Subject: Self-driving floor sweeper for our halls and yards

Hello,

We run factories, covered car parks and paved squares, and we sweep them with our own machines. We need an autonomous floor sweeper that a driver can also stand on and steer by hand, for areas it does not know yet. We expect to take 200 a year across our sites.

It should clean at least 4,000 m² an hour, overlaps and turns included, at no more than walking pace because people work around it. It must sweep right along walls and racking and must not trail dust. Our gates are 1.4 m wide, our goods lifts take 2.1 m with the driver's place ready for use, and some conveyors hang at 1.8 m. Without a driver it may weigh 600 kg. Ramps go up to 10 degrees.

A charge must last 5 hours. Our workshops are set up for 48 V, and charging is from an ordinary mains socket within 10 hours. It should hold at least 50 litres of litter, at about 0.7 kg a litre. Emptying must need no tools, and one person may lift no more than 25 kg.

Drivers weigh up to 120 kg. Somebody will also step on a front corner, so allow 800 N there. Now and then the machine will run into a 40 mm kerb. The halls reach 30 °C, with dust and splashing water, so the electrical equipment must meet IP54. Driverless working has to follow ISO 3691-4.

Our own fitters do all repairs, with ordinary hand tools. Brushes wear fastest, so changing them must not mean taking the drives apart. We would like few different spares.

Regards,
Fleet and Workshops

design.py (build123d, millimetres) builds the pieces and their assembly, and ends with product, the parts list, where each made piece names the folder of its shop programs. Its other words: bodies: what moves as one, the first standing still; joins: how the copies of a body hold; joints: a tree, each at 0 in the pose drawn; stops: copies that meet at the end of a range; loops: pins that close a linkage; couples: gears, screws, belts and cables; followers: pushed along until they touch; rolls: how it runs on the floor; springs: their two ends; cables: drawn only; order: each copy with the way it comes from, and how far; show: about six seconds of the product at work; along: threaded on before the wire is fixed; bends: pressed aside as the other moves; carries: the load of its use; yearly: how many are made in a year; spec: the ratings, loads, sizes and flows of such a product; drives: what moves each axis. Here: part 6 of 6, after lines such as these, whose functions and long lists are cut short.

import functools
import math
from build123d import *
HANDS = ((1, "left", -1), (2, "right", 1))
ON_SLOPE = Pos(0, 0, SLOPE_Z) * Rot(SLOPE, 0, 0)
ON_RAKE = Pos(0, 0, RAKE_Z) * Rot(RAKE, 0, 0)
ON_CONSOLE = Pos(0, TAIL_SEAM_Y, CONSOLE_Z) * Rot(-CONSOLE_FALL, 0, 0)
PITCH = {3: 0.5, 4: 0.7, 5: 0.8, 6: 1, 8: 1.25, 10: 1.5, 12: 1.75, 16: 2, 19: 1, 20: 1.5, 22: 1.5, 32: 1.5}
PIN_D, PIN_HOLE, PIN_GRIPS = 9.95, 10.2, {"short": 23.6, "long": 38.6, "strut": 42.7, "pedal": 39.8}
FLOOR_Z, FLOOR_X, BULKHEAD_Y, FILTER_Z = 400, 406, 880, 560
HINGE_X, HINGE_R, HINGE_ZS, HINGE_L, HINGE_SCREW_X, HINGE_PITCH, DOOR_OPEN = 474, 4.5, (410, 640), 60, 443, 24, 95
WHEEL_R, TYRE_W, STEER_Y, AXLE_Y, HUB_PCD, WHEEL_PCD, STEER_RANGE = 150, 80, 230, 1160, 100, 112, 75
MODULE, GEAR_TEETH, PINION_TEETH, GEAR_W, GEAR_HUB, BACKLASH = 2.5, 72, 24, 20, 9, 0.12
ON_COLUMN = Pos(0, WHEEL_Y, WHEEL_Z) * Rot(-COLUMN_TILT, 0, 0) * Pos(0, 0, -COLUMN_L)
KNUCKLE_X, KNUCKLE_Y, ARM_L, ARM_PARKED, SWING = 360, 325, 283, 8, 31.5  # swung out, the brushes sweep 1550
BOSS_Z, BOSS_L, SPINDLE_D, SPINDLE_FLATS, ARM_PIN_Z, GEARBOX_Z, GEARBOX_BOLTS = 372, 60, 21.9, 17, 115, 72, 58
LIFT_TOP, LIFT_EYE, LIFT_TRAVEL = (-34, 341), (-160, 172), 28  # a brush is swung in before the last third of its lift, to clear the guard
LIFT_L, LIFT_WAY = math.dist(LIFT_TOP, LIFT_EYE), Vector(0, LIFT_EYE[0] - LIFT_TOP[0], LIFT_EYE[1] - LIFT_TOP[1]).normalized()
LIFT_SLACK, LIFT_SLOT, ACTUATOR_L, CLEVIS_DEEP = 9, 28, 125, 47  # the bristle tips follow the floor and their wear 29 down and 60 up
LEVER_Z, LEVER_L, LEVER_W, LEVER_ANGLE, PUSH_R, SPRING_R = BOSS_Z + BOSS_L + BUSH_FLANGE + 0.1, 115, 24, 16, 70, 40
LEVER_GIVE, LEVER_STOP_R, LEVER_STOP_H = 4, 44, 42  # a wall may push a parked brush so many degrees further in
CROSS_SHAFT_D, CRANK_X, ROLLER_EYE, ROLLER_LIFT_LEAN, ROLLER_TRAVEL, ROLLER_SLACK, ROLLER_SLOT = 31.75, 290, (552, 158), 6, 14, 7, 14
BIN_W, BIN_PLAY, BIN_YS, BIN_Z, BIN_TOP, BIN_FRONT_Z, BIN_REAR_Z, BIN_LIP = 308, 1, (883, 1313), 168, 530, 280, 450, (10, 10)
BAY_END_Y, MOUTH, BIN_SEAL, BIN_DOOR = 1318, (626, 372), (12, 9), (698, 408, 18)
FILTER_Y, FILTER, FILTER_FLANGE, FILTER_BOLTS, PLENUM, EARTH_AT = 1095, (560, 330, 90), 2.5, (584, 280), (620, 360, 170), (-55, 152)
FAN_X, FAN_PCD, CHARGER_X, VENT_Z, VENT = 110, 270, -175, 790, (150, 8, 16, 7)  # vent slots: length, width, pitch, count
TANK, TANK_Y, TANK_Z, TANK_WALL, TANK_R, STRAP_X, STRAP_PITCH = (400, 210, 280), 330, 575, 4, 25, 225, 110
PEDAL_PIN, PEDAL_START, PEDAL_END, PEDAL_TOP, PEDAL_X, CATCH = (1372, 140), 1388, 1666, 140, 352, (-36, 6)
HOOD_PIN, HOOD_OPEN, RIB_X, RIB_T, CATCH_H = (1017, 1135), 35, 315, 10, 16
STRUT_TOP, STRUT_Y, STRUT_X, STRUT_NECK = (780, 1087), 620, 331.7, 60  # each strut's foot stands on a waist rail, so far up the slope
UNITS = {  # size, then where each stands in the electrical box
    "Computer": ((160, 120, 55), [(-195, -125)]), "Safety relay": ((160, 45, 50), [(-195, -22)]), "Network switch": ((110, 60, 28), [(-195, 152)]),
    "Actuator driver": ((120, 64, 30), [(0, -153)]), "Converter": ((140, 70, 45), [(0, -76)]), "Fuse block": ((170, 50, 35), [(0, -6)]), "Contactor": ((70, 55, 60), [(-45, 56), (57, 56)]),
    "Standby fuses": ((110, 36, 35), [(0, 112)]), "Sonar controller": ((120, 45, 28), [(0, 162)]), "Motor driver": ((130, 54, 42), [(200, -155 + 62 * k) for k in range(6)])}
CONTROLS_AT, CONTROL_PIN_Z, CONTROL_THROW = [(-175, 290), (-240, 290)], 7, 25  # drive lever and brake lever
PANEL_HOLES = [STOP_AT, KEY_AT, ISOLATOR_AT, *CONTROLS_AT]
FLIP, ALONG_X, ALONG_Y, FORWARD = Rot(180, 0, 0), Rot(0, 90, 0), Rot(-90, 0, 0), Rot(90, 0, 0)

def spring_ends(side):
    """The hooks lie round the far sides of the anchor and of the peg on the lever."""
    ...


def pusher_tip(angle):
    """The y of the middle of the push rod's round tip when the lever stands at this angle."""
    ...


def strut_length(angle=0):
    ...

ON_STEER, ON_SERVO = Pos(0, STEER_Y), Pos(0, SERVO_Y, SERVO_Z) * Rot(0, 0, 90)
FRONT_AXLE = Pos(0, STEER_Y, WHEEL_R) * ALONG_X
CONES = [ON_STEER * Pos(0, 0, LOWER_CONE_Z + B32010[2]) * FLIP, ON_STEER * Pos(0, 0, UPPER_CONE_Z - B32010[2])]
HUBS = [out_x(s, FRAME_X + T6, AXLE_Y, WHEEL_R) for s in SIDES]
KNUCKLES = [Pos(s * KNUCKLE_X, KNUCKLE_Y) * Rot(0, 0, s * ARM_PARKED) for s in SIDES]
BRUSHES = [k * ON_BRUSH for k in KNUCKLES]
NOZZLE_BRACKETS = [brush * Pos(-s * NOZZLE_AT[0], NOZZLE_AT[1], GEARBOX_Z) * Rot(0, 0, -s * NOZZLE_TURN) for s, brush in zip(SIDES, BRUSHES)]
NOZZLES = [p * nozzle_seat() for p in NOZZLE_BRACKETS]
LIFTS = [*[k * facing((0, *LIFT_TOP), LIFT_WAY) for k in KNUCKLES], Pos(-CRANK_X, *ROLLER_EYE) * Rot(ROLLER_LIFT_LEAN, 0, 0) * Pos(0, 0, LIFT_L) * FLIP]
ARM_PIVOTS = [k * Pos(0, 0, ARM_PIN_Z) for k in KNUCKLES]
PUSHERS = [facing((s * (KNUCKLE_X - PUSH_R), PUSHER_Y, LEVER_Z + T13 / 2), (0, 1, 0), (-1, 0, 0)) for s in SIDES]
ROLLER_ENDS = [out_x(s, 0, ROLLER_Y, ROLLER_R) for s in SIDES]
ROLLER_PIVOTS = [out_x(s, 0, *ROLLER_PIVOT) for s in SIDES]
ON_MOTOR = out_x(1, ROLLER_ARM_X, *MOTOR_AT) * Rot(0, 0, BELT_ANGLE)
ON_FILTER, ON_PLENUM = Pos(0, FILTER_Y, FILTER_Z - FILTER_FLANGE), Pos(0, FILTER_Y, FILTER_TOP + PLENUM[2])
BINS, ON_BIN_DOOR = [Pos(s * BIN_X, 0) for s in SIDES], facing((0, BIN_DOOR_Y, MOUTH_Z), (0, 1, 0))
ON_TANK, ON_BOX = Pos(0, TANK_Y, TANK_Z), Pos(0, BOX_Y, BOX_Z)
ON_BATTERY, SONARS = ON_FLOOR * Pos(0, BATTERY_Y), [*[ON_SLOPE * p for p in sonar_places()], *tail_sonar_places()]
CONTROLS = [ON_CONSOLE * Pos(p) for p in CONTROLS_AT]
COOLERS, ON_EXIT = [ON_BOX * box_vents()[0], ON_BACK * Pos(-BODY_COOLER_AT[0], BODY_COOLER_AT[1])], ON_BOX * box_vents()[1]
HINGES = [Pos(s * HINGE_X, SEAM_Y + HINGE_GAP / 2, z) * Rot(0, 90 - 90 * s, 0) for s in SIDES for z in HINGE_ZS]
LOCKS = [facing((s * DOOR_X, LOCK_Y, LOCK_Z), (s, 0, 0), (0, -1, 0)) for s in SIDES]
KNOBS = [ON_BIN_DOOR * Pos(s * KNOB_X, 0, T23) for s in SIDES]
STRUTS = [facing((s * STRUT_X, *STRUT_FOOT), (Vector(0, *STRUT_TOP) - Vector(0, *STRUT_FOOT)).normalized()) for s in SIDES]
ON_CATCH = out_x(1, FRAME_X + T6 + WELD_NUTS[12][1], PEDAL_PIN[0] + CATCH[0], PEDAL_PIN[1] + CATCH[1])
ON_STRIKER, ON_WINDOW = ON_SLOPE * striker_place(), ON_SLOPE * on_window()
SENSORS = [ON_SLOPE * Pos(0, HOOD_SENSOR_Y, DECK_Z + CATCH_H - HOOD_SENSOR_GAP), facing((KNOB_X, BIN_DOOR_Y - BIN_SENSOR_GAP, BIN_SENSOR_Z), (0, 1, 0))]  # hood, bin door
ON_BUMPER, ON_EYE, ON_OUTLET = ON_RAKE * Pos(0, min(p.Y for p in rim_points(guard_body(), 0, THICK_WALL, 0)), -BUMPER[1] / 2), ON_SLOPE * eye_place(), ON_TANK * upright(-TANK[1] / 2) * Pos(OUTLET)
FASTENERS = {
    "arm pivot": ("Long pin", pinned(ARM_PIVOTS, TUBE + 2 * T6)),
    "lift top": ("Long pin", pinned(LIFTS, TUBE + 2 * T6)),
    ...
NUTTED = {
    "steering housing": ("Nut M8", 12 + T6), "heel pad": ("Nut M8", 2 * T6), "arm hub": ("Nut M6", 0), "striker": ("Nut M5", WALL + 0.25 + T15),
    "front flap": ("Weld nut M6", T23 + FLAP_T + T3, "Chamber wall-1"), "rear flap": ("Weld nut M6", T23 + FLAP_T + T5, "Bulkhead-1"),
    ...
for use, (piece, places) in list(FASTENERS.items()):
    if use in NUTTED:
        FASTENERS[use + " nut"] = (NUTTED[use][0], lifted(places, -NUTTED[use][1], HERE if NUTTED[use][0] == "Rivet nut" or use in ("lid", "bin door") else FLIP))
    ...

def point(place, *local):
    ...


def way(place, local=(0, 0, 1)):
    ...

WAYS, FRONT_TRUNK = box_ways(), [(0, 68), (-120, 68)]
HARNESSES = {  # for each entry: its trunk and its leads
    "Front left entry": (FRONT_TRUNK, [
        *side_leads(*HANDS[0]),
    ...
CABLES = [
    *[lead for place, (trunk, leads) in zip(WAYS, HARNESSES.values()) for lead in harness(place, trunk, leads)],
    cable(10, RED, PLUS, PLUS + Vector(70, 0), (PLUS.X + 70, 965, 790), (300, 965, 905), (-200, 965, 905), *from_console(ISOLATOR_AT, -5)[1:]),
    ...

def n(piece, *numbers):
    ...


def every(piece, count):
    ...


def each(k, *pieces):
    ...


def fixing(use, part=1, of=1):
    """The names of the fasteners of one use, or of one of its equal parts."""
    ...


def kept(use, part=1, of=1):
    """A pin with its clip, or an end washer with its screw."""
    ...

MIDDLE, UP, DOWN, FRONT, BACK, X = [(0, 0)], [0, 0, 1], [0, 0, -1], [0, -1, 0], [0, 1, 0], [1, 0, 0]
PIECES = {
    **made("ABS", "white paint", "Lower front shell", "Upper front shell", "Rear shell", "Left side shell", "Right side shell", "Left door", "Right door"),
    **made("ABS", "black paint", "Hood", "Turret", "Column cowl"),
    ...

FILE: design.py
# Welds of the frame, in the order in which its pieces go into the jig: a piece, the way it comes from, and what it is welded to
FRAME = [("Floor plate-1", UP), ("Bulkhead-1", BACK, "Floor plate-1"), ("Cross beam-1", DOWN, "Floor plate-1"),
         *[(f"Long beam-{k}", DOWN, "Floor plate-1", "Cross beam-1") for k in (1, 2)], *[(f"Steering beam-{k}", DOWN, *every("Long beam", 2), "Floor plate-1") for k in (1, 2)],
         ("Chamber wall-1", DOWN, "Floor plate-1"),
         *[(f"Side plate-{k}", [s, 0, 0], "Floor plate-1", "Bulkhead-1", "Cross beam-1", "Chamber wall-1") for k, _, s in HANDS], ("Cross beam-2", DOWN, *every("Side plate", 2)),
         *[(f"Lift lug-{k}", DOWN, "Floor plate-1") for k in (1, 2)], ("Bay floor-1", UP, *every("Side plate", 2), "Bulkhead-1"),
         *[(name, UP, "Bay floor-1") for name in every("Bin guide", 3)], *[(name, BACK, "Bulkhead-1") for name in every("Throat lip", 2)],
         ("Filter deck-1", UP, *every("Side plate", 2), "Bulkhead-1"), ("Bay frame-1", BACK, *every("Side plate", 2), "Bay floor-1", "Filter deck-1"), ("Weld nut M12-1", X, "Side plate-2"),
         *[(f"Pedal boss-{k}", [s, 0, 0], f"Side plate-{k}") for k, _, s in HANDS], *[(name, UP, "Floor plate-1") for name in every("Battery stop", 3)],
         *[(name, UP, "Floor plate-1") for name in every("Knuckle boss", 2) + every("Spring anchor", 2) + every("Lever stop", 4) + every("Gear guard pillar", 2) + every("Tank pillar", 4) + every("Front post", 2)],
         *[(name, UP, "Filter deck-1") for name in every("Middle post", 2) + every("Rear post", 2)],
         *[step for k, _, s in HANDS for step in (
             *[(f"{rail}-{k}", [s, 0, 0], *each(k, "Front post", "Middle post")) for rail in ("Box rail", "Waist rail", "Top rail")],
             (f"Console rail-{k}", [s, 0, 0], *each(k, "Middle post", "Rear post")), (f"Slot rail-{k}", [s, 0, 0], f"Front post-{k}"),
             (f"Hinge post-{k}", [s, 0, 0], f"Front post-{k}", "Floor plate-1"), (f"Door keeper-{k}", [s, 0, 0], f"Middle post-{k}"),
             *[(f"Shell pillar-{3 * k - j}", [s, 0, 0], f"Waist rail-{k}") for j in range(3)])],
         *[(f"Box bearer-{k}", UP, *every("Box rail", 2)) for k in (1, 2)], ("Cross rail-1", UP, *every("Console rail", 2)), ("Cross rail-2", UP, *every("Top rail", 2)),
         ("Deck bow-1", way(ON_SLOPE, FRONT), *every("Top rail", 2)), ("Sensor lug-1", way(ON_SLOPE, BACK), "Deck bow-1"),
         *[(f"Console post-{k}", UP, "Cross rail-1") for k in (1, 2)], ("Turret plate-1", UP, "Cross rail-2", *every("Console post", 2)),
         *[(name, UP, "Turret plate-1") for name in ["Mast-1", *every("Hood lug", 4), *every("Cowl pillar", 2)]],
         *[(f"Outrigger-{k}", FRONT, f"Long beam-{k}") for k in (1, 2)], *[(f"Hoop stay-{k}", [s, 0, 0], "Floor plate-1") for k, _, s in HANDS],
         *[(name, DOWN, "Floor plate-1") for name in every("Corner stay", 2)],
         ("Hoop shelf-1", DOWN, *every("Outrigger", 2), *every("Corner stay", 2), *every("Hoop stay", 2)), ("Hoop-1", way(ON_RAKE, (0, 0, -1)), "Hoop shelf-1")]

BODIES = {
    "frame": [name for name, *_ in FRAME],
    "fork": [*each(1, "Fork crown", "Kingpin", "Gear key", "Steering gear", "Kingpin washer", "Front axle", "Bearing spacer", "Axle washer", "Axle nut"),
             *[name for piece in ("Fork leg", "Taper cone", "Kingpin nut", "Axle spacer", "Inner ring") for name in every(piece, 2)]],
    "front wheel": ["Front wheel-1", *every("Outer ring", 2)],
    "pinion": ["Steering servo shaft-1", "Steering pinion-1", *kept("pinion end")],
    "hand wheel": [*each(1, "Column shaft", "Encoder magnet", "Wheel key", "Hand wheel", "Wheel washer", "Wheel nut", "Hub cap", "Spinner knob"), *n("Inner ring", 5, 6), *every("Circlip", 2)],
    "roller arms": [*each(1, "Cross shaft", "Lift crank", "Idler arm", "Drive arm", "Roller motor", "Belt", "Belt guard"), *every("Belt guard pillar", 2), *every("Arm hub", 3), *every("Bearing cup", 2), *n("Outer ring", 3, 4),
                    *fixing("arm hub"), *fixing("arm hub nut"), *[name for use in ("bearing cup", "roller motor", "belt guard") for name in fixing(use) + fixing(use + " washer")]],
    "roller": [*each(1, "Roller brush", "Idler hub", "Drive hub", "Pulley key", "Roller pulley"), *every("Tooth pin", 2), *every("Sponge washer", 2), *n("Inner ring", 3, 4), *kept("roller end")],
    "roller rotor": ["Roller motor rotor-1", "Motor pulley-1", *kept("motor end")],
    "roller lift case": ["Lift actuator-3"], "roller lift rod": ["Lift actuator rod-3"], "roller lift pin": kept("lift eye", 3, 3), "impeller": ["Fan impeller-1"],
    "box cooler": ["Cooling fan rotor-1"], "body cooler": ["Cooling fan rotor-2"],
    "hood": ["Hood-1", "Hood striker-1", *every("Hood rib", 2), *fixing("striker"), *fixing("striker nut"), *kept("strut top")],
    "bin door": ["Bin door-1", "Bin seal-1"],
    "drive lever": ["Control lever-1"], "brake lever": ["Control lever-2"],
    "pedal": ["Pedal tread-1", "Presence mat-1", *every("Pedal cheek", 2)], "catch pin": ["Pedal catch pin-1"]}


def joint(name, kind, on, moves, place, axis=(0, 0, 1), span=None, **more):
    return {"name": name, "type": kind, "on": on, "moves": moves, "at": point(place), "axis": way(place, axis), **({"range": span} if span else {}), **more}


ROLLER_HUBS, KNOB_TURNS = ["Idler hub-1", "Drive hub-1"], 8 * 360
UNSCREWED = {f"{hand} knob": KNOB_TURNS for _, hand, _ in HANDS}
SWING_TRAVEL = round(pusher_tip(LEVER_ANGLE) - pusher_tip(LEVER_ANGLE - SWING) + 0.5, 1)  # the rod ends just clear of the lever, which lies on its stop
JOINTS = [
    joint("steering", "hinge", "frame", "fork", CONES[0] * FLIP, span=[-STEER_RANGE, STEER_RANGE]),
    joint("steering pinion", "hinge", "frame", "pinion", ON_SERVO),
    joint("front wheel", "hinge", "fork", "front wheel", FRONT_AXLE),
    joint("hand wheel", "hinge", "frame", "hand wheel", ON_COLUMN, holds_by=["Felt ring-1", "Hand wheel-1"]),
    joint("roller arms", "hinge", "frame", "roller arms", ROLLER_PIVOTS[1]),
    joint("roller lift case", "hinge", "frame", "roller lift case", LIFTS[2], X),
    joint("roller lift", "slide", "roller lift case", "roller lift rod", LIFTS[2] * Pos(0, 0, 100), (0, 0, -1), [-ROLLER_SLACK, ROLLER_TRAVEL], after={"roller float.slide": 0}),
    joint("roller float", "turn-slide", "roller arms", "roller lift pin", LIFTS[2] * Pos(0, 0, LIFT_L), span=[0, ROLLER_SLOT], about=X, holds_by="load"),
    joint("roller", "hinge", "roller arms", "roller", ROLLER_ENDS[1]),
    joint("roller motor", "hinge", "roller arms", "roller rotor", ON_MOTOR),
    joint("fan", "hinge", "frame", "impeller", ON_PLENUM * Pos(FAN_X, 0, 140)),
    *[joint(name, "hinge", "frame", name, place * Pos(0, 0, 10)) for name, place in zip(("box cooler", "body cooler"), COOLERS)],
    joint("hood", "hinge", "frame", "hood", Pos(0, *HOOD_PIN), (-1, 0, 0), [0, HOOD_OPEN], holds_by=["Gas strut tube-1", "Gas strut rod-1"]),
    joint("bin door", "slide", "frame", "bin door", ON_BIN_DOOR, span=[0, 500], after=UNSCREWED, loose=True),
    *[joint(name, "hinge", "frame", name, CONTROLS[k] * Pos(0, 0, CONTROL_PIN_Z), X, [-CONTROL_THROW, CONTROL_THROW], holds_by=each(k + 1, "Control lever base", "Control lever"))
      for k, name in enumerate(("drive lever", "brake lever"))],
    joint("pedal catch", "slide", "frame", "catch pin", ON_CATCH, span=[0, 8], holds_by=["Pedal catch-1", "Pedal catch pin-1"]),
    joint("pedal", "hinge", "frame", "pedal", Pos(0, *PEDAL_PIN), X, [0, 90], after={"pedal catch": 8})]
LOOPS = [{"between": ["roller lift pin", "roller lift rod"], "at": point(LIFTS[2], 0, 0, LIFT_L), "axis": X}]
# The wheels have spring brakes; elsewhere "brake" is a self-locking worm or lead screw
# A 12 degree ramp asks 80 N m of each wheel, and 116 N m for a short time with driver, water and a full bin
DRIVES = [{"joint": "steering", "by": ["Steering servo-1", "Steering servo shaft-1"], "rated": 70, "peak": 140, "speed": 60, "brake": True},
          {"joint": "roller", "by": ["Roller motor-1", "Roller motor rotor-1"], "rated": 13.5, "peak": 27, "speed": 3000},
          {"joint": "roller lift", "by": each(3, "Lift actuator", "Lift actuator rod"), "rated": 750, "peak": 750, "speed": 15, "brake": True},
          {"joint": "fan", "by": ["Fan housing-1", "Fan impeller-1"], "rated": 0.8, "peak": 1.5, "speed": 18000}]
JOINS = [
    *[[name, other, "weld"] for name, _, *others in FRAME for other in others], ["Filter cover-1", "Filter deck-1", "weld"], ["Earth stud-1", "Filter cover-1", "weld"],
    *[[name, seat, "crimp" if piece == "Rivet nut" else "weld"] for use, (piece, _, *seats) in NUTTED.items() for k, seat in enumerate(seats) for name in fixing(use + " nut", k + 1, len(seats))],
    *[[name, "Fork crown-1", "weld"] for name in ("Kingpin-1", *every("Fork leg", 2))], ["Arm hub-1", "Idler arm-1", "weld"], ["Arm hub-3", "Lift crank-1", "weld"],
    *[[name, "Drive arm-1", "weld"] for name in ("Arm hub-2", *every("Belt guard pillar", 2))],
    *[[name, "Steering housing-1", "press"] for name in every("Shaft seal", 2) + every("Taper cup", 2)], *[[name, "Kingpin-1", "press"] for name in ("Gear key-1", *every("Taper cone", 2))],
    *[[f"Outer ring-{k + 1}", seat, "press"] for k, seat in enumerate(["Front wheel-1"] * 2 + every("Bearing cup", 2) + ["Column tube-1"] * 2)],
    *[[f"Inner ring-{k + 3}", shaft, "press"] for k, shaft in enumerate(ROLLER_HUBS + ["Column shaft-1"] * 2)],
    # Keys (P9 seats), spring pins and shaft seals are drawn at the size that they have when fitted
    ["Tooth pin-1", "Idler hub-1", "press"], ["Tooth pin-2", "Drive hub-1", "press"], ["Pulley key-1", "Drive hub-1", "press"], ["Wheel key-1", "Column shaft-1", "press"],
    *[[name, "Column shaft-1", "snap"] for name in every("Circlip", 2)], ["Encoder magnet-1", "Column shaft-1", "glue"], ["Hub cap-1", "Hand wheel-1", "snap"],
    ["Bin seal-1", "Bin door-1", "glue"], ["Filler cap-1", "Water tank-1", "press"], ["Tank outlet-1", "Water tank-1", "press"], ["Float switch-1", "Water tank-1", "press"],
    ["Magnetic catch-1", "Upper front shell-1", "glue"], ["Bumper strip-1", "Brush guard-1", "glue"], *[[name, "Slot roof-1", "glue"] for name in every("Light bar", 6)],
    *[[name, "Upper front shell-1", "press"] for name in ("Docking sensor-1", *every("Ultrasonic transducer", 4))],
    *[[name, "Rear shell-1", "press"] for name in n("Ultrasonic transducer", 5, 6, 7, 8)],
    ["Hood seal-1", "Upper front shell-1", "glue"], ["Column seal-1", "Column cowl-1", "glue"], ["Lid seal-1", "Box lid-1", "glue"], ["Presence mat-1", "Pedal tread-1", "glue"],
    ["Felt ring-1", "Column tube-1", "glue"], ["Mast grommet-1", "Mast-1", "press"], *[[f"{entry}-1", "Electrical box-1", "press"] for entry in HARNESSES],
    ["Water tank-1", "Tank shelf-1", "rests"],  # between the shelf's flanges, under the two padded straps
    ["Screen-1", "Rear shell-1", "clamp"]]  # the screen's own clips, behind the console, are left out
for k, hand, s in HANDS:
    BODIES |= {
        f"{hand} wheel": [*each(k, "Hub motor rotor", "Rear wheel"), *fixing("rear wheel", k, 2)],
        f"{hand} knuckle": [*each(k, "Knuckle spindle", "Knuckle heel", "Swing lever", "Spring peg"), *n("Knuckle cheek", 2 * k - 1, 2 * k), *kept("lever end", k, 2), *kept("arm pivot", k, 2), *kept("lift top", k, 3)],
        f"{hand} arm": [*each(k, "Brush arm", "Arm boss", "Gearbox plate", "Nozzle bracket", "Nozzle"), f"{hand.title()} brush gearmotor-1", *n("Small bush", 2 * k - 1, 2 * k), *fixing("gearmotor", k, 2)],
        f"{hand} brush": [*each(k, "Brush gearmotor shaft", "Brush hub", "Side brush"), *fixing("brush", k, 2), *kept("brush end", k, 2)],
        f"{hand} lift case": n("Lift actuator", k), f"{hand} lift rod": n("Lift actuator rod", k), f"{hand} lift pin": kept("lift eye", k, 3), f"{hand} swing rod": n("Swing actuator rod", k),
        f"{hand} strut rod": n("Gas strut rod", k), f"{hand} strut tube": n("Gas strut tube", k),
        f"{hand} door": [f"{hand.title()} door-1", *each(k, "Lock barrel", "Lock nut"), *n("Hinge door leaf", 2 * k - 1, 2 * k), *n("Hinge backing", 2 * k - 1, 2 * k), *fixing("door", k, 2)],
        f"{hand} tongue": n("Lock tongue", k), f"{hand} knob": n("Star knob", k),
        f"{hand} bin": [*each(k, "Bin body", "Bin ramp"), *n("Bin side", 2 * k - 1, 2 * k), *n("Bin handle", 2 * k - 1, 2 * k)]}
    JOINTS += [
        joint(f"{hand} wheel", "hinge", "frame", f"{hand} wheel", HUBS[k - 1] * Pos(0, 0, 40), (0, 0, s)),
        joint(f"{hand} swing", "slide", "frame", f"{hand} swing rod", PUSHERS[k - 1] * Pos(0, 0, 100), (0, 0, -1), [0, SWING_TRAVEL]),
        joint(f"{hand} knuckle", "hinge", "frame", f"{hand} knuckle", KNUCKLES[k - 1] * Pos(0, 0, FLOOR_Z), (0, 0, s), [-LEVER_GIVE, SWING]),
        joint(f"{hand} arm", "hinge", f"{hand} knuckle", f"{hand} arm", ARM_PIVOTS[k - 1], (-1, 0, 0)),
        joint(f"{hand} lift case", "hinge", f"{hand} knuckle", f"{hand} lift case", LIFTS[k - 1], X),
        joint(f"{hand} lift", "slide", f"{hand} lift case", f"{hand} lift rod", LIFTS[k - 1] * Pos(0, 0, 100), (0, 0, -1), [-LIFT_SLACK, LIFT_TRAVEL], after={f"{hand} float.slide": 0}),
        joint(f"{hand} float", "turn-slide", f"{hand} arm", f"{hand} lift pin", LIFTS[k - 1] * Pos(0, 0, LIFT_L), span=[0, LIFT_SLOT], about=way(LIFTS[k - 1], X), holds_by="load"),
        joint(f"{hand} brush", "hinge", f"{hand} arm", f"{hand} brush", BRUSHES[k - 1] * Pos(0, 0, GEARBOX_Z), (0, 0, -s)),
        joint(f"{hand} strut foot", "hinge", "frame", f"{hand} strut rod", STRUTS[k - 1], X),
        joint(f"{hand} strut", "slide", f"{hand} strut rod", f"{hand} strut tube", STRUTS[k - 1] * Pos(0, 0, 100), span=[0, round(strut_length(HOOD_OPEN) - strut_length(), 2)]),
        joint(f"{hand} door", "hinge", "frame", f"{hand} door", HINGES[2 * k - 1], (0, 0, -1), [0, DOOR_OPEN], after={f"{hand} lock": 90}),
        joint(f"{hand} lock", "hinge", f"{hand} door", f"{hand} tongue", LOCKS[k - 1], span=[0, 90], holds_by=each(k, "Lock barrel", "Lock tongue")),
        joint(f"{hand} knob", "screw", "frame", f"{hand} knob", KNOBS[k - 1], span=[0, KNOB_TURNS], pitch=PITCH[8], comes_out=True),
        joint(f"{hand} bin", "slide", "frame", f"{hand} bin", BINS[k - 1] * Pos(0, FILTER_Y, BIN_Z), BACK, [0, BAY_END_Y - BIN_YS[0]], after={**UNSCREWED, "bin door": 500}, comes_out=True)]
    LOOPS += [{"between": [f"{hand} lift pin", f"{hand} lift rod"], "at": point(LIFTS[k - 1], 0, 0, LIFT_L), "axis": way(LIFTS[k - 1], X)},
              {"between": [f"{hand} strut tube", "hood"], "at": [s * STRUT_X, *STRUT_TOP], "axis": X}]
    DRIVES += [{"joint": f"{hand} wheel", "by": each(k, "Hub motor stator", "Hub motor rotor"), "rated": 80, "peak": 160, "speed": 382, "brake": True},
               {"joint": f"{hand} brush", "by": [f"{hand.title()} brush gearmotor-1", f"Brush gearmotor shaft-{k}"], "rated": 6, "peak": 12, "speed": 600},
               {"joint": f"{hand} lift", "by": each(k, "Lift actuator", "Lift actuator rod"), "rated": 750, "peak": 750, "speed": 15, "brake": True},
               {"joint": f"{hand} swing", "by": each(k, "Swing actuator", "Swing actuator rod"), "rated": 750, "peak": 750, "speed": 15, "brake": True}]
    JOINS += [*[[cheek, name, "weld"] for cheek in n("Knuckle cheek", 2 * k - 1, 2 * k) for name in each(k, "Knuckle spindle", "Knuckle heel")], [*each(k, "Spring peg", "Swing lever"), "weld"],
              [*each(k, "Arm boss", "Brush arm"), "weld"], [*each(k, "Gearbox plate", "Brush arm"), "weld"], [*each(k, "Nozzle bracket", "Gearbox plate"), "weld"], [f"Pedal cheek-{k}", "Pedal tread-1", "weld"],
              *[[side, name, "weld"] for side in n("Bin side", 2 * k - 1, 2 * k) for name in each(k, "Bin body", "Bin ramp") + n("Bin handle", 2 * k - 1, 2 * k)],
              [f"Sponge washer-{k}", ROLLER_HUBS[k - 1], "glue"], [*each(k, "End seal", "Roller cover"), "glue"],
              *[[name, f"Knuckle boss-{k}", "press"] for name in n("Bush", k, k + 2)], [*each(k, "Shaft bush", "Side plate"), "press"],
              *[[name, f"Arm boss-{k}", "press"] for name in n("Small bush", 2 * k - 1, 2 * k)],
              [*each(k, "Door pad", "Door keeper"), "glue"], *[[f"Tank pad-{3 * k - j}", f"Tank strap-{k}", "glue"] for j in range(3)], [f"Hood rib-{k}", "Hood-1", "glue"]]


def put(names, source=None, travel=60, **more):
    return {"put": [names] if isinstance(names, str) else names, **({"from": source, "travel": travel} if source else {}), **more}


def drive_in(use, part=1, of=1, reach=None, then=()):
    """Steps that fit the fasteners of one use, each along its own axis, with their washers, clips or end screws."""
    piece, places = FASTENERS[use]
    local = (-1, 0, 0) if use.endswith(" clip") else (0, 0, -1) if piece.endswith(" pin") else (0, 0, 1)
    steps = {}
    for name, place in zip(fixing(use, part, of), places[(part - 1) * len(places) // of:]):
        steps.setdefault(tuple(way(place, local)), []).append(name)
    length = int(piece.partition("x")[2] or 0)
    travel = 12 if piece == "Clip" else 20 if piece == "Pedal clip" else PIN_GRIPS[piece.split()[0].lower()] + 5 if piece.endswith(" pin") else reach or max(22, length + 2)
    first = [put(names, path=[[v * travel for v in source], *then]) if then else put(names, list(source), travel) for source, names in steps.items()]
    more = lambda kind, *way_in: drive_in(f"{use} {kind}", part, of, *way_in) if f"{use} {kind}" in FASTENERS else []
    return more("washer", reach if then else None, then) + first + more("clip") + more("screw")


def aside(name, steps, source=None, travel=60, **more):
    """Builds a group aside, then fits it."""
    return [{"group": name, "steps": steps}, put("@" + name, source, travel, **more)]


def bearing(k):
    return each(k, "Inner ring", "Outer ring")


def side_brush_steps(k, hand):
    sideways, up = way(KNUCKLES[k - 1], X), way(BRUSHES[k - 1])
    other, down = [-v for v in sideways], [-v for v in up]
    arm = [put(f"Brush arm-{k}"), put(f"Arm boss-{k}", sideways), put(f"Gearbox plate-{k}", down), put(f"Nozzle bracket-{k}", up),
           put(f"Small bush-{2 * k - 1}", other), put(f"Small bush-{2 * k}", sideways), put(f"Nozzle-{k}", path=[way(NOZZLES[k - 1], (0, 0, -21)), way(NOZZLE_BRACKETS[k - 1], (0, -60, 30))]),
           put([f"{hand.title()} brush gearmotor-1", f"Brush gearmotor shaft-{k}"], up, 150), *drive_in("gearmotor", k, 2), put(f"Brush hub-{k}", down), *drive_in("brush end", k, 2),
           put(f"Side brush-{k}", down), *drive_in("brush", k, 2)]
    knuckle = [put(f"Knuckle spindle-{k}"), put(f"Knuckle cheek-{2 * k - 1}", other), put(f"Knuckle cheek-{2 * k}", sideways), put(f"Knuckle heel-{k}", way(KNUCKLES[k - 1], BACK)),
               *aside(f"{hand} arm", arm, DOWN, 100), *drive_in("arm pivot", k, 2),
               put(each(k, "Lift actuator", "Lift actuator rod"), way(LIFTS[k - 1], BACK), 120), *drive_in("lift top", k, 3), *drive_in("lift eye", k, 3)]
    return [*aside(f"{hand} knuckle", knuckle, DOWN, 400), *aside(f"{hand} lever", [put(f"Swing lever-{k}"), put(f"Spring peg-{k}", UP)], UP), *drive_in("lever end", k, 2),
            put(f"Heel pad-{k}", DOWN, 120), *drive_in("heel pad", k, 2), *drive_in("heel pad nut", k, 2),
            put(each(k, "Swing actuator", "Swing actuator rod"), UP, 100), *drive_in("swing actuator", k, 2), put(f"Swing spring-{k}", UP)]


def roller_arm_steps(k, s, arm):
    """Each arm goes on with its bearing and hub, and the cover hangs on the hub's neck, so the roller is changed without disturbing a press fit."""
    outside, inside = [s, 0, 0], [-s, 0, 0]
    cover = [put(f"Roller cover-{k}"), *drive_in("side flap nut", k, 2), *[put(name, outside) for name in each(k, "End seal", "Side flap", "Side clamp")], *drive_in("side flap", k, 2)]
    hub = [put(ROLLER_HUBS[k - 1]), put(f"Sponge washer-{k}", inside), put(f"Tooth pin-{k}", FRONT, 80), *aside(f"roller cover {k}", cover, outside, 100)]
    steps = [put(arm), put([f"Arm hub-{k}", *every("Belt guard pillar", 2) * (s > 0)], outside), *aside(f"cup {k}", [put(f"Bearing cup-{k}"), put(bearing(k + 2), inside)], outside),
             *drive_in("bearing cup", k, 2), *aside(f"roller hub {k}", hub, inside, 90)]
    drive = [put(["Roller motor-1", "Roller motor rotor-1"], inside), *drive_in("roller motor"), put("Pulley key-1", BACK, 20), put("Roller pulley-1", X), put("Motor pulley-1", X), *drive_in("motor end")]
    return [*aside(f"roller arm {k}", steps + drive * (s > 0) + drive_in("roller end", k, 2), outside, 250), *drive_in("arm hub", k, 3, 65), *drive_in("arm hub nut", k, 3),
            *drive_in("roller cover", k, 2, 80)]


def sensor_steps(k, *way_in):
    """Its two nuts set the gap."""
    ahead, behind = way(SENSORS[k - 1]), way(SENSORS[k - 1], (0, 0, -30))
    return [*aside(f"safety sensor {k}", [put(f"Safety sensor-{k}"), put(f"Sensor nut-{k}", ahead, 35)], path=[behind, *way_in]), put(f"Sensor nut-{k + 2}", ahead, 30)]


def door_steps(k, hand, s):
    hinges = [put(each(j, "Hinge frame leaf", "Hinge door leaf"), FRONT) for j in (2 * k - 1, 2 * k)] + [put(n("Hinge backing", 2 * k - 1, 2 * k), BACK)]
    return [*aside(f"{hand} door", [put(f"{hand.title()} door-1"), *hinges, *drive_in("door", k, 2), put(f"Lock barrel-{k}", [s, 0, 0]), put(f"Lock nut-{k}", [-s, 0, 0])], [s, 0, 0], 100),
            *drive_in("hinge", k, 2), put(f"Lock tongue-{k}", [-s, 0, 0], 40)]


LEFT, COLUMN_UP, COLUMN_DOWN, SLOPE_UP, SLOPE_DOWN = [-1, 0, 0], way(ON_COLUMN), way(ON_COLUMN, DOWN), way(ON_SLOPE), way(ON_SLOPE, DOWN)
SONAR_STEPS = [put(f"Ultrasonic transducer-{j + 1}", way(p)) for j, p in enumerate(SONARS)]
ORDER = [
    put(FRAME[0][0]), *[put(name, source, 100) for name, source, *_ in FRAME[1:]],
    *[step for use in ("front flap", "rear flap", "column", "lidar seat", "filter", "battery", "bin door") for step in drive_in(use + " nut")],
    *aside("filter cover", [put("Filter cover-1"), *drive_in("fan nut"), *drive_in("charger nut"), put("Earth stud-1", UP)], path=[[0, 0, 10], [0, 500, 0]]),
    # The coated frame
    *[step for use in ("box", "slot roof", "upper shell", "rear shell") for step in drive_in(use + " nut")],
    put(n("Bush", 1, 2), DOWN), put(n("Bush", 3, 4), UP), put("Shaft bush-1", LEFT), put("Shaft bush-2", X), put(every("Floor grommet", 5), UP, 20), put("Floor grommet-6", LEFT, 20),
    put(every("Deck grommet", 2) + every("Bay grommet", 2), UP, 20), put("Shaker grommet-1", UP), put("Mast grommet-1", DOWN, 10), put("Door pad-1", LEFT), put("Door pad-2", X),
    put("Sensor grommet-1", UP, 20), *sensor_steps(1), *sensor_steps(2, [-100, 0, 0], [0, 300, 0]),
    # Steering and traction
    *aside("steering housing", [put("Steering housing-1"), put("Taper cup-1", DOWN), put("Taper cup-2", UP), put("Taper cone-1", DOWN), put("Shaft seal-1", DOWN)], UP, 100),
    *drive_in("steering housing"), *drive_in("steering housing nut"),
    *aside("fork", [put("Fork crown-1"), put("Kingpin-1", UP), put(every("Fork leg", 2), DOWN),
                    *aside("front wheel", [put("Front wheel-1"), put(bearing(1), LEFT), put("Bearing spacer-1", X, 80), put(bearing(2), X)], DOWN, 200),
                    put(every("Axle spacer", 2), DOWN, 200), put("Front axle-1", LEFT, 170), put("Axle washer-1", X), put("Axle nut-1", X)], DOWN, 200),
    put("Taper cone-2", UP, 90), put("Gear key-1", path=[[8, 0, 0], [0, 0, 60]]), put("Shaft seal-2", UP), put("Steering gear-1", UP), put("Kingpin washer-1", UP), put("Kingpin nut-1", UP), put("Kingpin nut-2", UP),
    put("Gear guard-1", UP, 90), *drive_in("gear guard"),
    *aside("steering drive", [put("Servo bracket-1"), put(["Steering servo-1", "Steering servo shaft-1"], UP), *drive_in("servo"), put("Steering pinion-1", DOWN), *drive_in("pinion end")], UP, 200),
    *drive_in("servo bracket", reach=40, then=[[0, 250, 0]]),
    *[step for k, _, s in HANDS for step in (put(each(k, "Hub motor stator", "Hub motor rotor"), [s, 0, 0]),
                                             *drive_in("hub motor", 2 * k - 1, 4, 90, [[0, 300, 0]]), *drive_in("hub motor", 2 * k, 4, 90, [[0, 0, -250]]))],
    # Filter and bins
    *aside("shaker", [put("Shaker bar-1"), put("Shaker-1", UP), *drive_in("shaker"), put(every("Rubber buffer", 2), UP), *drive_in("shaker bar")], path=[[0, 0, -200], [0, 500, 0]]), *drive_in("buffer"),
    put("Filter-1", path=[[0, 0, -120], [0, 500, 0]]), *drive_in("filter", reach=60, then=[[0, 500, 0]]),
    *[step for k, hand, _ in HANDS for step in aside(f"{hand} bin", [put(f"Bin body-{k}"), put(f"Bin side-{2 * k - 1}", LEFT), put([f"Bin ramp-{k}", *n("Bin handle", 2 * k - 1, 2 * k)], UP, 250),
                                                                     put(f"Bin side-{2 * k}", X)], BACK, 550)],
    *aside("bin door", [put("Bin door-1"), put("Bin seal-1", FRONT)], BACK, 100), *drive_in("bin door"),
    # Roller
    put("Front flap-1", FRONT), put("Cross clamp-1", FRONT), *drive_in("front flap"), put("Rear flap-1", BACK), put("Cross clamp-2", BACK), *drive_in("rear flap"),
    put(each(3, "Lift actuator", "Lift actuator rod"), DOWN, 350), *drive_in("lift top", 3, 3),
    *aside("lift crank", [put("Lift crank-1"), put("Arm hub-3", LEFT)], FRONT, 60), *drive_in("lift eye", 3, 3),
    put("Cross shaft-1", X, 820), *drive_in("arm hub", 3, 3, 65), *drive_in("arm hub nut", 3, 3, 14, [[0, 0, -150]]),
    *roller_arm_steps(2, 1, "Drive arm-1"), put("Roller brush-1", LEFT, 850), *roller_arm_steps(1, -1, "Idler arm-1"),
    put("Belt-1", in_place="wound"),  # laid over the pulleys with the motor slid in along its slots
    put("Belt guard-1", X), *drive_in("belt guard"),
    # Guard and side brushes
    put("Brush guard-1", way(ON_RAKE, DOWN), 80), *drive_in("guard"), put(every("Short guard bracket", 2) + every("Long guard bracket", 2), way(ON_RAKE, DOWN)), *drive_in("guard bracket"),
    put("Band-1", way(ON_RAKE)), *drive_in("band"), put("Bumper strip-1", way(ON_RAKE, DOWN)),
    *side_brush_steps(1, "left"), *side_brush_steps(2, "right"),
    # Air and water
    put(["Fan housing-1", "Fan impeller-1"], path=[[0, 0, 6], [0, 500, 0]]), *drive_in("fan", reach=130, then=[[0, 500, 0]]), put("Charger-1", BACK, 500), *drive_in("charger"),
    put(each(1, "Earth terminal", "Earth terminal sleeve"), UP, 20), *drive_in("earth"), put(["Pump-1", "Water valve-1"], UP), *drive_in("water"),
    put("Tank shelf-1", UP), *aside("tank", [put("Water tank-1"), put("Tank outlet-1", FRONT), put("Float switch-1", FRONT), put("Filler cap-1", UP)], UP, 300),
    *[step for k in (1, 2) for step in aside(f"tank strap {k}", [put(f"Tank strap-{k}"), put(n("Tank pad", 3 * k - 2, 3 * k - 1, 3 * k), DOWN, 300)], UP, 300)], *drive_in("tank"),
    # Electrics
    put("Battery-1", X, 800), *drive_in("battery"), put("Main fuse-1", X),
    *aside("electrical box", [put("Electrical box-1"), *drive_in("lid nut"), put(each(1, "Cooling fan", "Cooling fan rotor"), LEFT), put("Exit filter-1", X), *drive_in("box cooler"),
                              put("Mounting plate-1", UP, 150), *[put(f"{entry}-1", way(p), 20) for entry, p in zip(HARNESSES, WAYS)],
                              put([name for piece, (_, places) in UNITS.items() for name in every(piece, len(places))], UP, 150), *drive_in("units"),
                              put(every("Standoff", 4), UP, 150), put("Output board-1", UP, 150), *drive_in("board")], path=[[0, 0, 170], [0, -150, 0], [0, 0, 300]]),
    *drive_in("box", reach=200, then=[[0, -100, 0], [0, 0, 400]]), *aside("lid", [put("Box lid-1"), put("Lid seal-1", DOWN)], UP), *drive_in("lid"),
    # Column, hood and turret
    *aside("column", [put("Column tube-1"), put(bearing(6), COLUMN_UP), put("Column shaft-1", COLUMN_DOWN, 300), put(bearing(5), COLUMN_DOWN), put("Circlip-1", COLUMN_DOWN), put("Circlip-2", COLUMN_UP),
                      put("Encoder magnet-1", COLUMN_DOWN), put("Wheel encoder-1", COLUMN_DOWN), put("Set screw-1", X, 10)], COLUMN_UP), *drive_in("column"), put("Camera-1", FRONT), *drive_in("camera"),
    *door_steps(*HANDS[0]), *door_steps(*HANDS[1]),
    put("Lower front shell-1", path=[way(ON_RAKE, (0, 0, 12)), way(ON_RAKE, (0, -600, 0))]),
    *aside("slot roof", [put("Slot roof-1"), put("Front lidar-1", SLOPE_DOWN), *drive_in("front lidar"), put(every("Light bar", 6), SLOPE_DOWN),
                         *aside("depth camera", [put("Depth camera bracket-1"), put("Depth camera-1", way(ON_WINDOW)), *drive_in("depth camera")], SLOPE_UP), *drive_in("depth bracket")],
           path=[way(ON_SLOPE, (0, 0, 35)), way(ON_SLOPE, (0, -450, 0))]), *drive_in("slot roof"),
    *aside("upper front", [put("Upper front shell-1"), *SONAR_STEPS[:4],
                           put("Docking sensor-1", way(ON_EYE)), put("Magnetic catch-1", SLOPE_UP), put("Hood seal-1", SLOPE_UP)], way(ON_SLOPE, FRONT), 500), *drive_in("upper shell"),
    put("Turret-1", UP, 200),
    *aside("hood", [put("Hood-1"), put(every("Hood rib", 2), SLOPE_DOWN), put("Hood striker-1", way(ON_STRIKER, DOWN)), *drive_in("striker"), *drive_in("striker nut"),
                    *[put(each(k, "Gas strut tube", "Gas strut rod"), DOWN) for k in (1, 2)], *drive_in("strut top")], path=[[0, 0, 40], [0, -150, 0], [0, 0, 400]]), *drive_in("hood"), *drive_in("strut foot"),
    put("Lidar seat-1", UP), *drive_in("lidar seat"), put("Top lidar-1", UP),
    *aside("beacon", [put("Beacon bracket-1"), put("Beacon-1", UP), *drive_in("beacon")], UP), *drive_in("top lidar"),
    put("Column cowl-1", BACK, 300), *drive_in("cowl"), put("Column seal-1", COLUMN_UP, 280), put("Left side shell-1", LEFT, 100), put("Right side shell-1", X, 100), *drive_in("side shell"),
    *aside("rear shell", [put("Rear shell-1"), put(each(1, "Stop button", "Key switch", "Isolator", "Screen"), way(ON_CONSOLE)), *SONAR_STEPS[4:],
                          *[put(each(k, "Control lever base", "Control lever"), way(ON_CONSOLE)) for k in (1, 2)], put(every("Panel nut", len(PANEL_HOLES)), way(ON_CONSOLE, DOWN)),
                          put("Charge socket-1", BACK), put("Socket nut-1", FRONT), put(each(2, "Cooling fan", "Cooling fan rotor"), BACK), *drive_in("body cooler")], BACK, 450), *drive_in("rear shell"),
    put("Felt ring-1", COLUMN_UP), put("Wheel key-1", X, 20), put("Hand wheel-1", COLUMN_UP), put("Wheel washer-1", COLUMN_UP), put("Wheel nut-1", COLUMN_UP), put("Hub cap-1", COLUMN_UP), put("Spinner knob-1", COLUMN_UP),
    put("Rear wheel-1", LEFT, 100), put("Rear wheel-2", X, 100), *drive_in("rear wheel"),
    # Pedal
    *aside("pedal", [put("Pedal tread-1"), put("Pedal cheek-1", LEFT), put("Pedal cheek-2", X), put("Presence mat-1", UP)], BACK, 100), *drive_in("pedal"), put(["Pedal catch-1", "Pedal catch pin-1"], X, 20)]

SLACKS = {"left": LIFT_SLACK, "right": LIFT_SLACK, "roller": ROLLER_SLACK}
HANGING = {f"{name} float.slide": 0 for name in SLACKS}
AFLOAT = {f"{name} {kind}": s * slack for name, slack in SLACKS.items() for kind, s in (("lift", -1), ("float.slide", 1))}
SWEEP = {"left brush": 600, "right brush": 600, "roller": -1440, "fan": 2880}
product = {
    "name": "Autonomous stand-on floor sweeper",
    "yearly": 200,
    "pieces": PIECES, "bodies": BODIES, "joins": JOINS, "joints": JOINTS, "loops": LOOPS, "drives": DRIVES, "order": ORDER, "cables": CABLES,
    "couples": [{"follows": "steering pinion", "drive": "steering", "ratio": -GEAR_TEETH / PINION_TEETH, "between": ["Steering pinion-1", "Steering gear-1"]},
                {"follows": "roller motor", "drive": "roller", "between": ["Motor pulley-1", "Roller pulley-1"], "belt": "Belt-1"}],
    "followers": [{"joint": f"{hand} knuckle", "between": each(k, "Swing lever", "Swing actuator rod"), "toward": 1} for k, hand, _ in HANDS],
    "bends": [[f"End seal-{k + 1}", hub] for k, hub in enumerate(ROLLER_HUBS)],
    "springs": [{"copy": f"Swing spring-{k}", "from": ["frame", list(spring_ends(s)[0])], "to": [f"{hand} knuckle", list(spring_ends(s)[1])]} for k, hand, s in HANDS],
    "stops": [{"joint": "pedal", "at": 0, "between": ["Pedal cheek-1", "Cross beam-2"]}, {"joint": "pedal", "at": 90, "between": ["Pedal cheek-1", "Cross beam-2"]},
              *[{"joint": f"{hand} knuckle", "at": end, "between": [f"Swing lever-{k}", f"Lever stop-{k + j}"]} for k, hand, _ in HANDS for j, end in ((0, -LEVER_GIVE), (2, SWING))],
              *[{"joint": f"{name} float.slide", "at": end, "between": [arm, *fixing("lift eye", k, 3)]}
                for k, name, arm, slot in [*[(k, hand, f"Brush arm-{k}", LIFT_SLOT) for k, hand, _ in HANDS], (3, "roller", "Lift crank-1", ROLLER_SLOT)] for end in (0, slot)],
              {"joint": "hood", "at": 0, "between": ["Hood striker-1", "Magnetic catch-1"]}],
    "rolls": {"along": FRONT, "wheels": [["front wheel", "Front wheel-1"], ["left wheel", "Rear wheel-1"], ["right wheel", "Rear wheel-2"]]},
    "carries": [{"on": ["Pedal tread-1"], "newtons": 1200}, {"on": every("Bin body", 2), "newtons": 400}],
    "spec": {"size": [1860, 1260, 1560], "grams": 480000, "volts": 48, "watts": 2000, "run_hours": 5, "ip": 54,  # the electrical box and each unit outside it are sealed; the panels only shed water, which drains out below
             "loads": [{"on": "Brush guard-1", "newtons": 800, "way": DOWN, "at": point(ON_RAKE, 480, -50, 22)}],  # a foot on its corner
             "flows": [{"of": "water", "bar": 0.03, "in": point(ON_TANK, 0, 0, TANK[2]), "out": point(ON_OUTLET, 0, 0, 18), "bore": 4}]},
    "show": [{"move": {"left lift": LIFT_TRAVEL, "right lift": LIFT_TRAVEL, "roller lift": ROLLER_TRAVEL, **HANGING}, "seconds": 0.8},
             {"move": {"left lift": 0, "right lift": 0, "roller lift": 0, **HANGING}, "seconds": 0.8},
             {"move": {"left swing": SWING_TRAVEL, "right swing": SWING_TRAVEL, **AFLOAT, **SWEEP}, "light": True, "seconds": 1, "steady": True},
             {"move": {"roll": 900, **{name: 3 * turn for name, turn in SWEEP.items()}}, "seconds": 2, "steady": True},
             {"move": {"steering": 45, "hand wheel": 180, **{name: 4 * turn for name, turn in SWEEP.items()}}, "seconds": 1, "steady": True},
             {"move": {"steering": 0, "hand wheel": 0, "left swing": 0, "right swing": 0}, "seconds": 1}]}
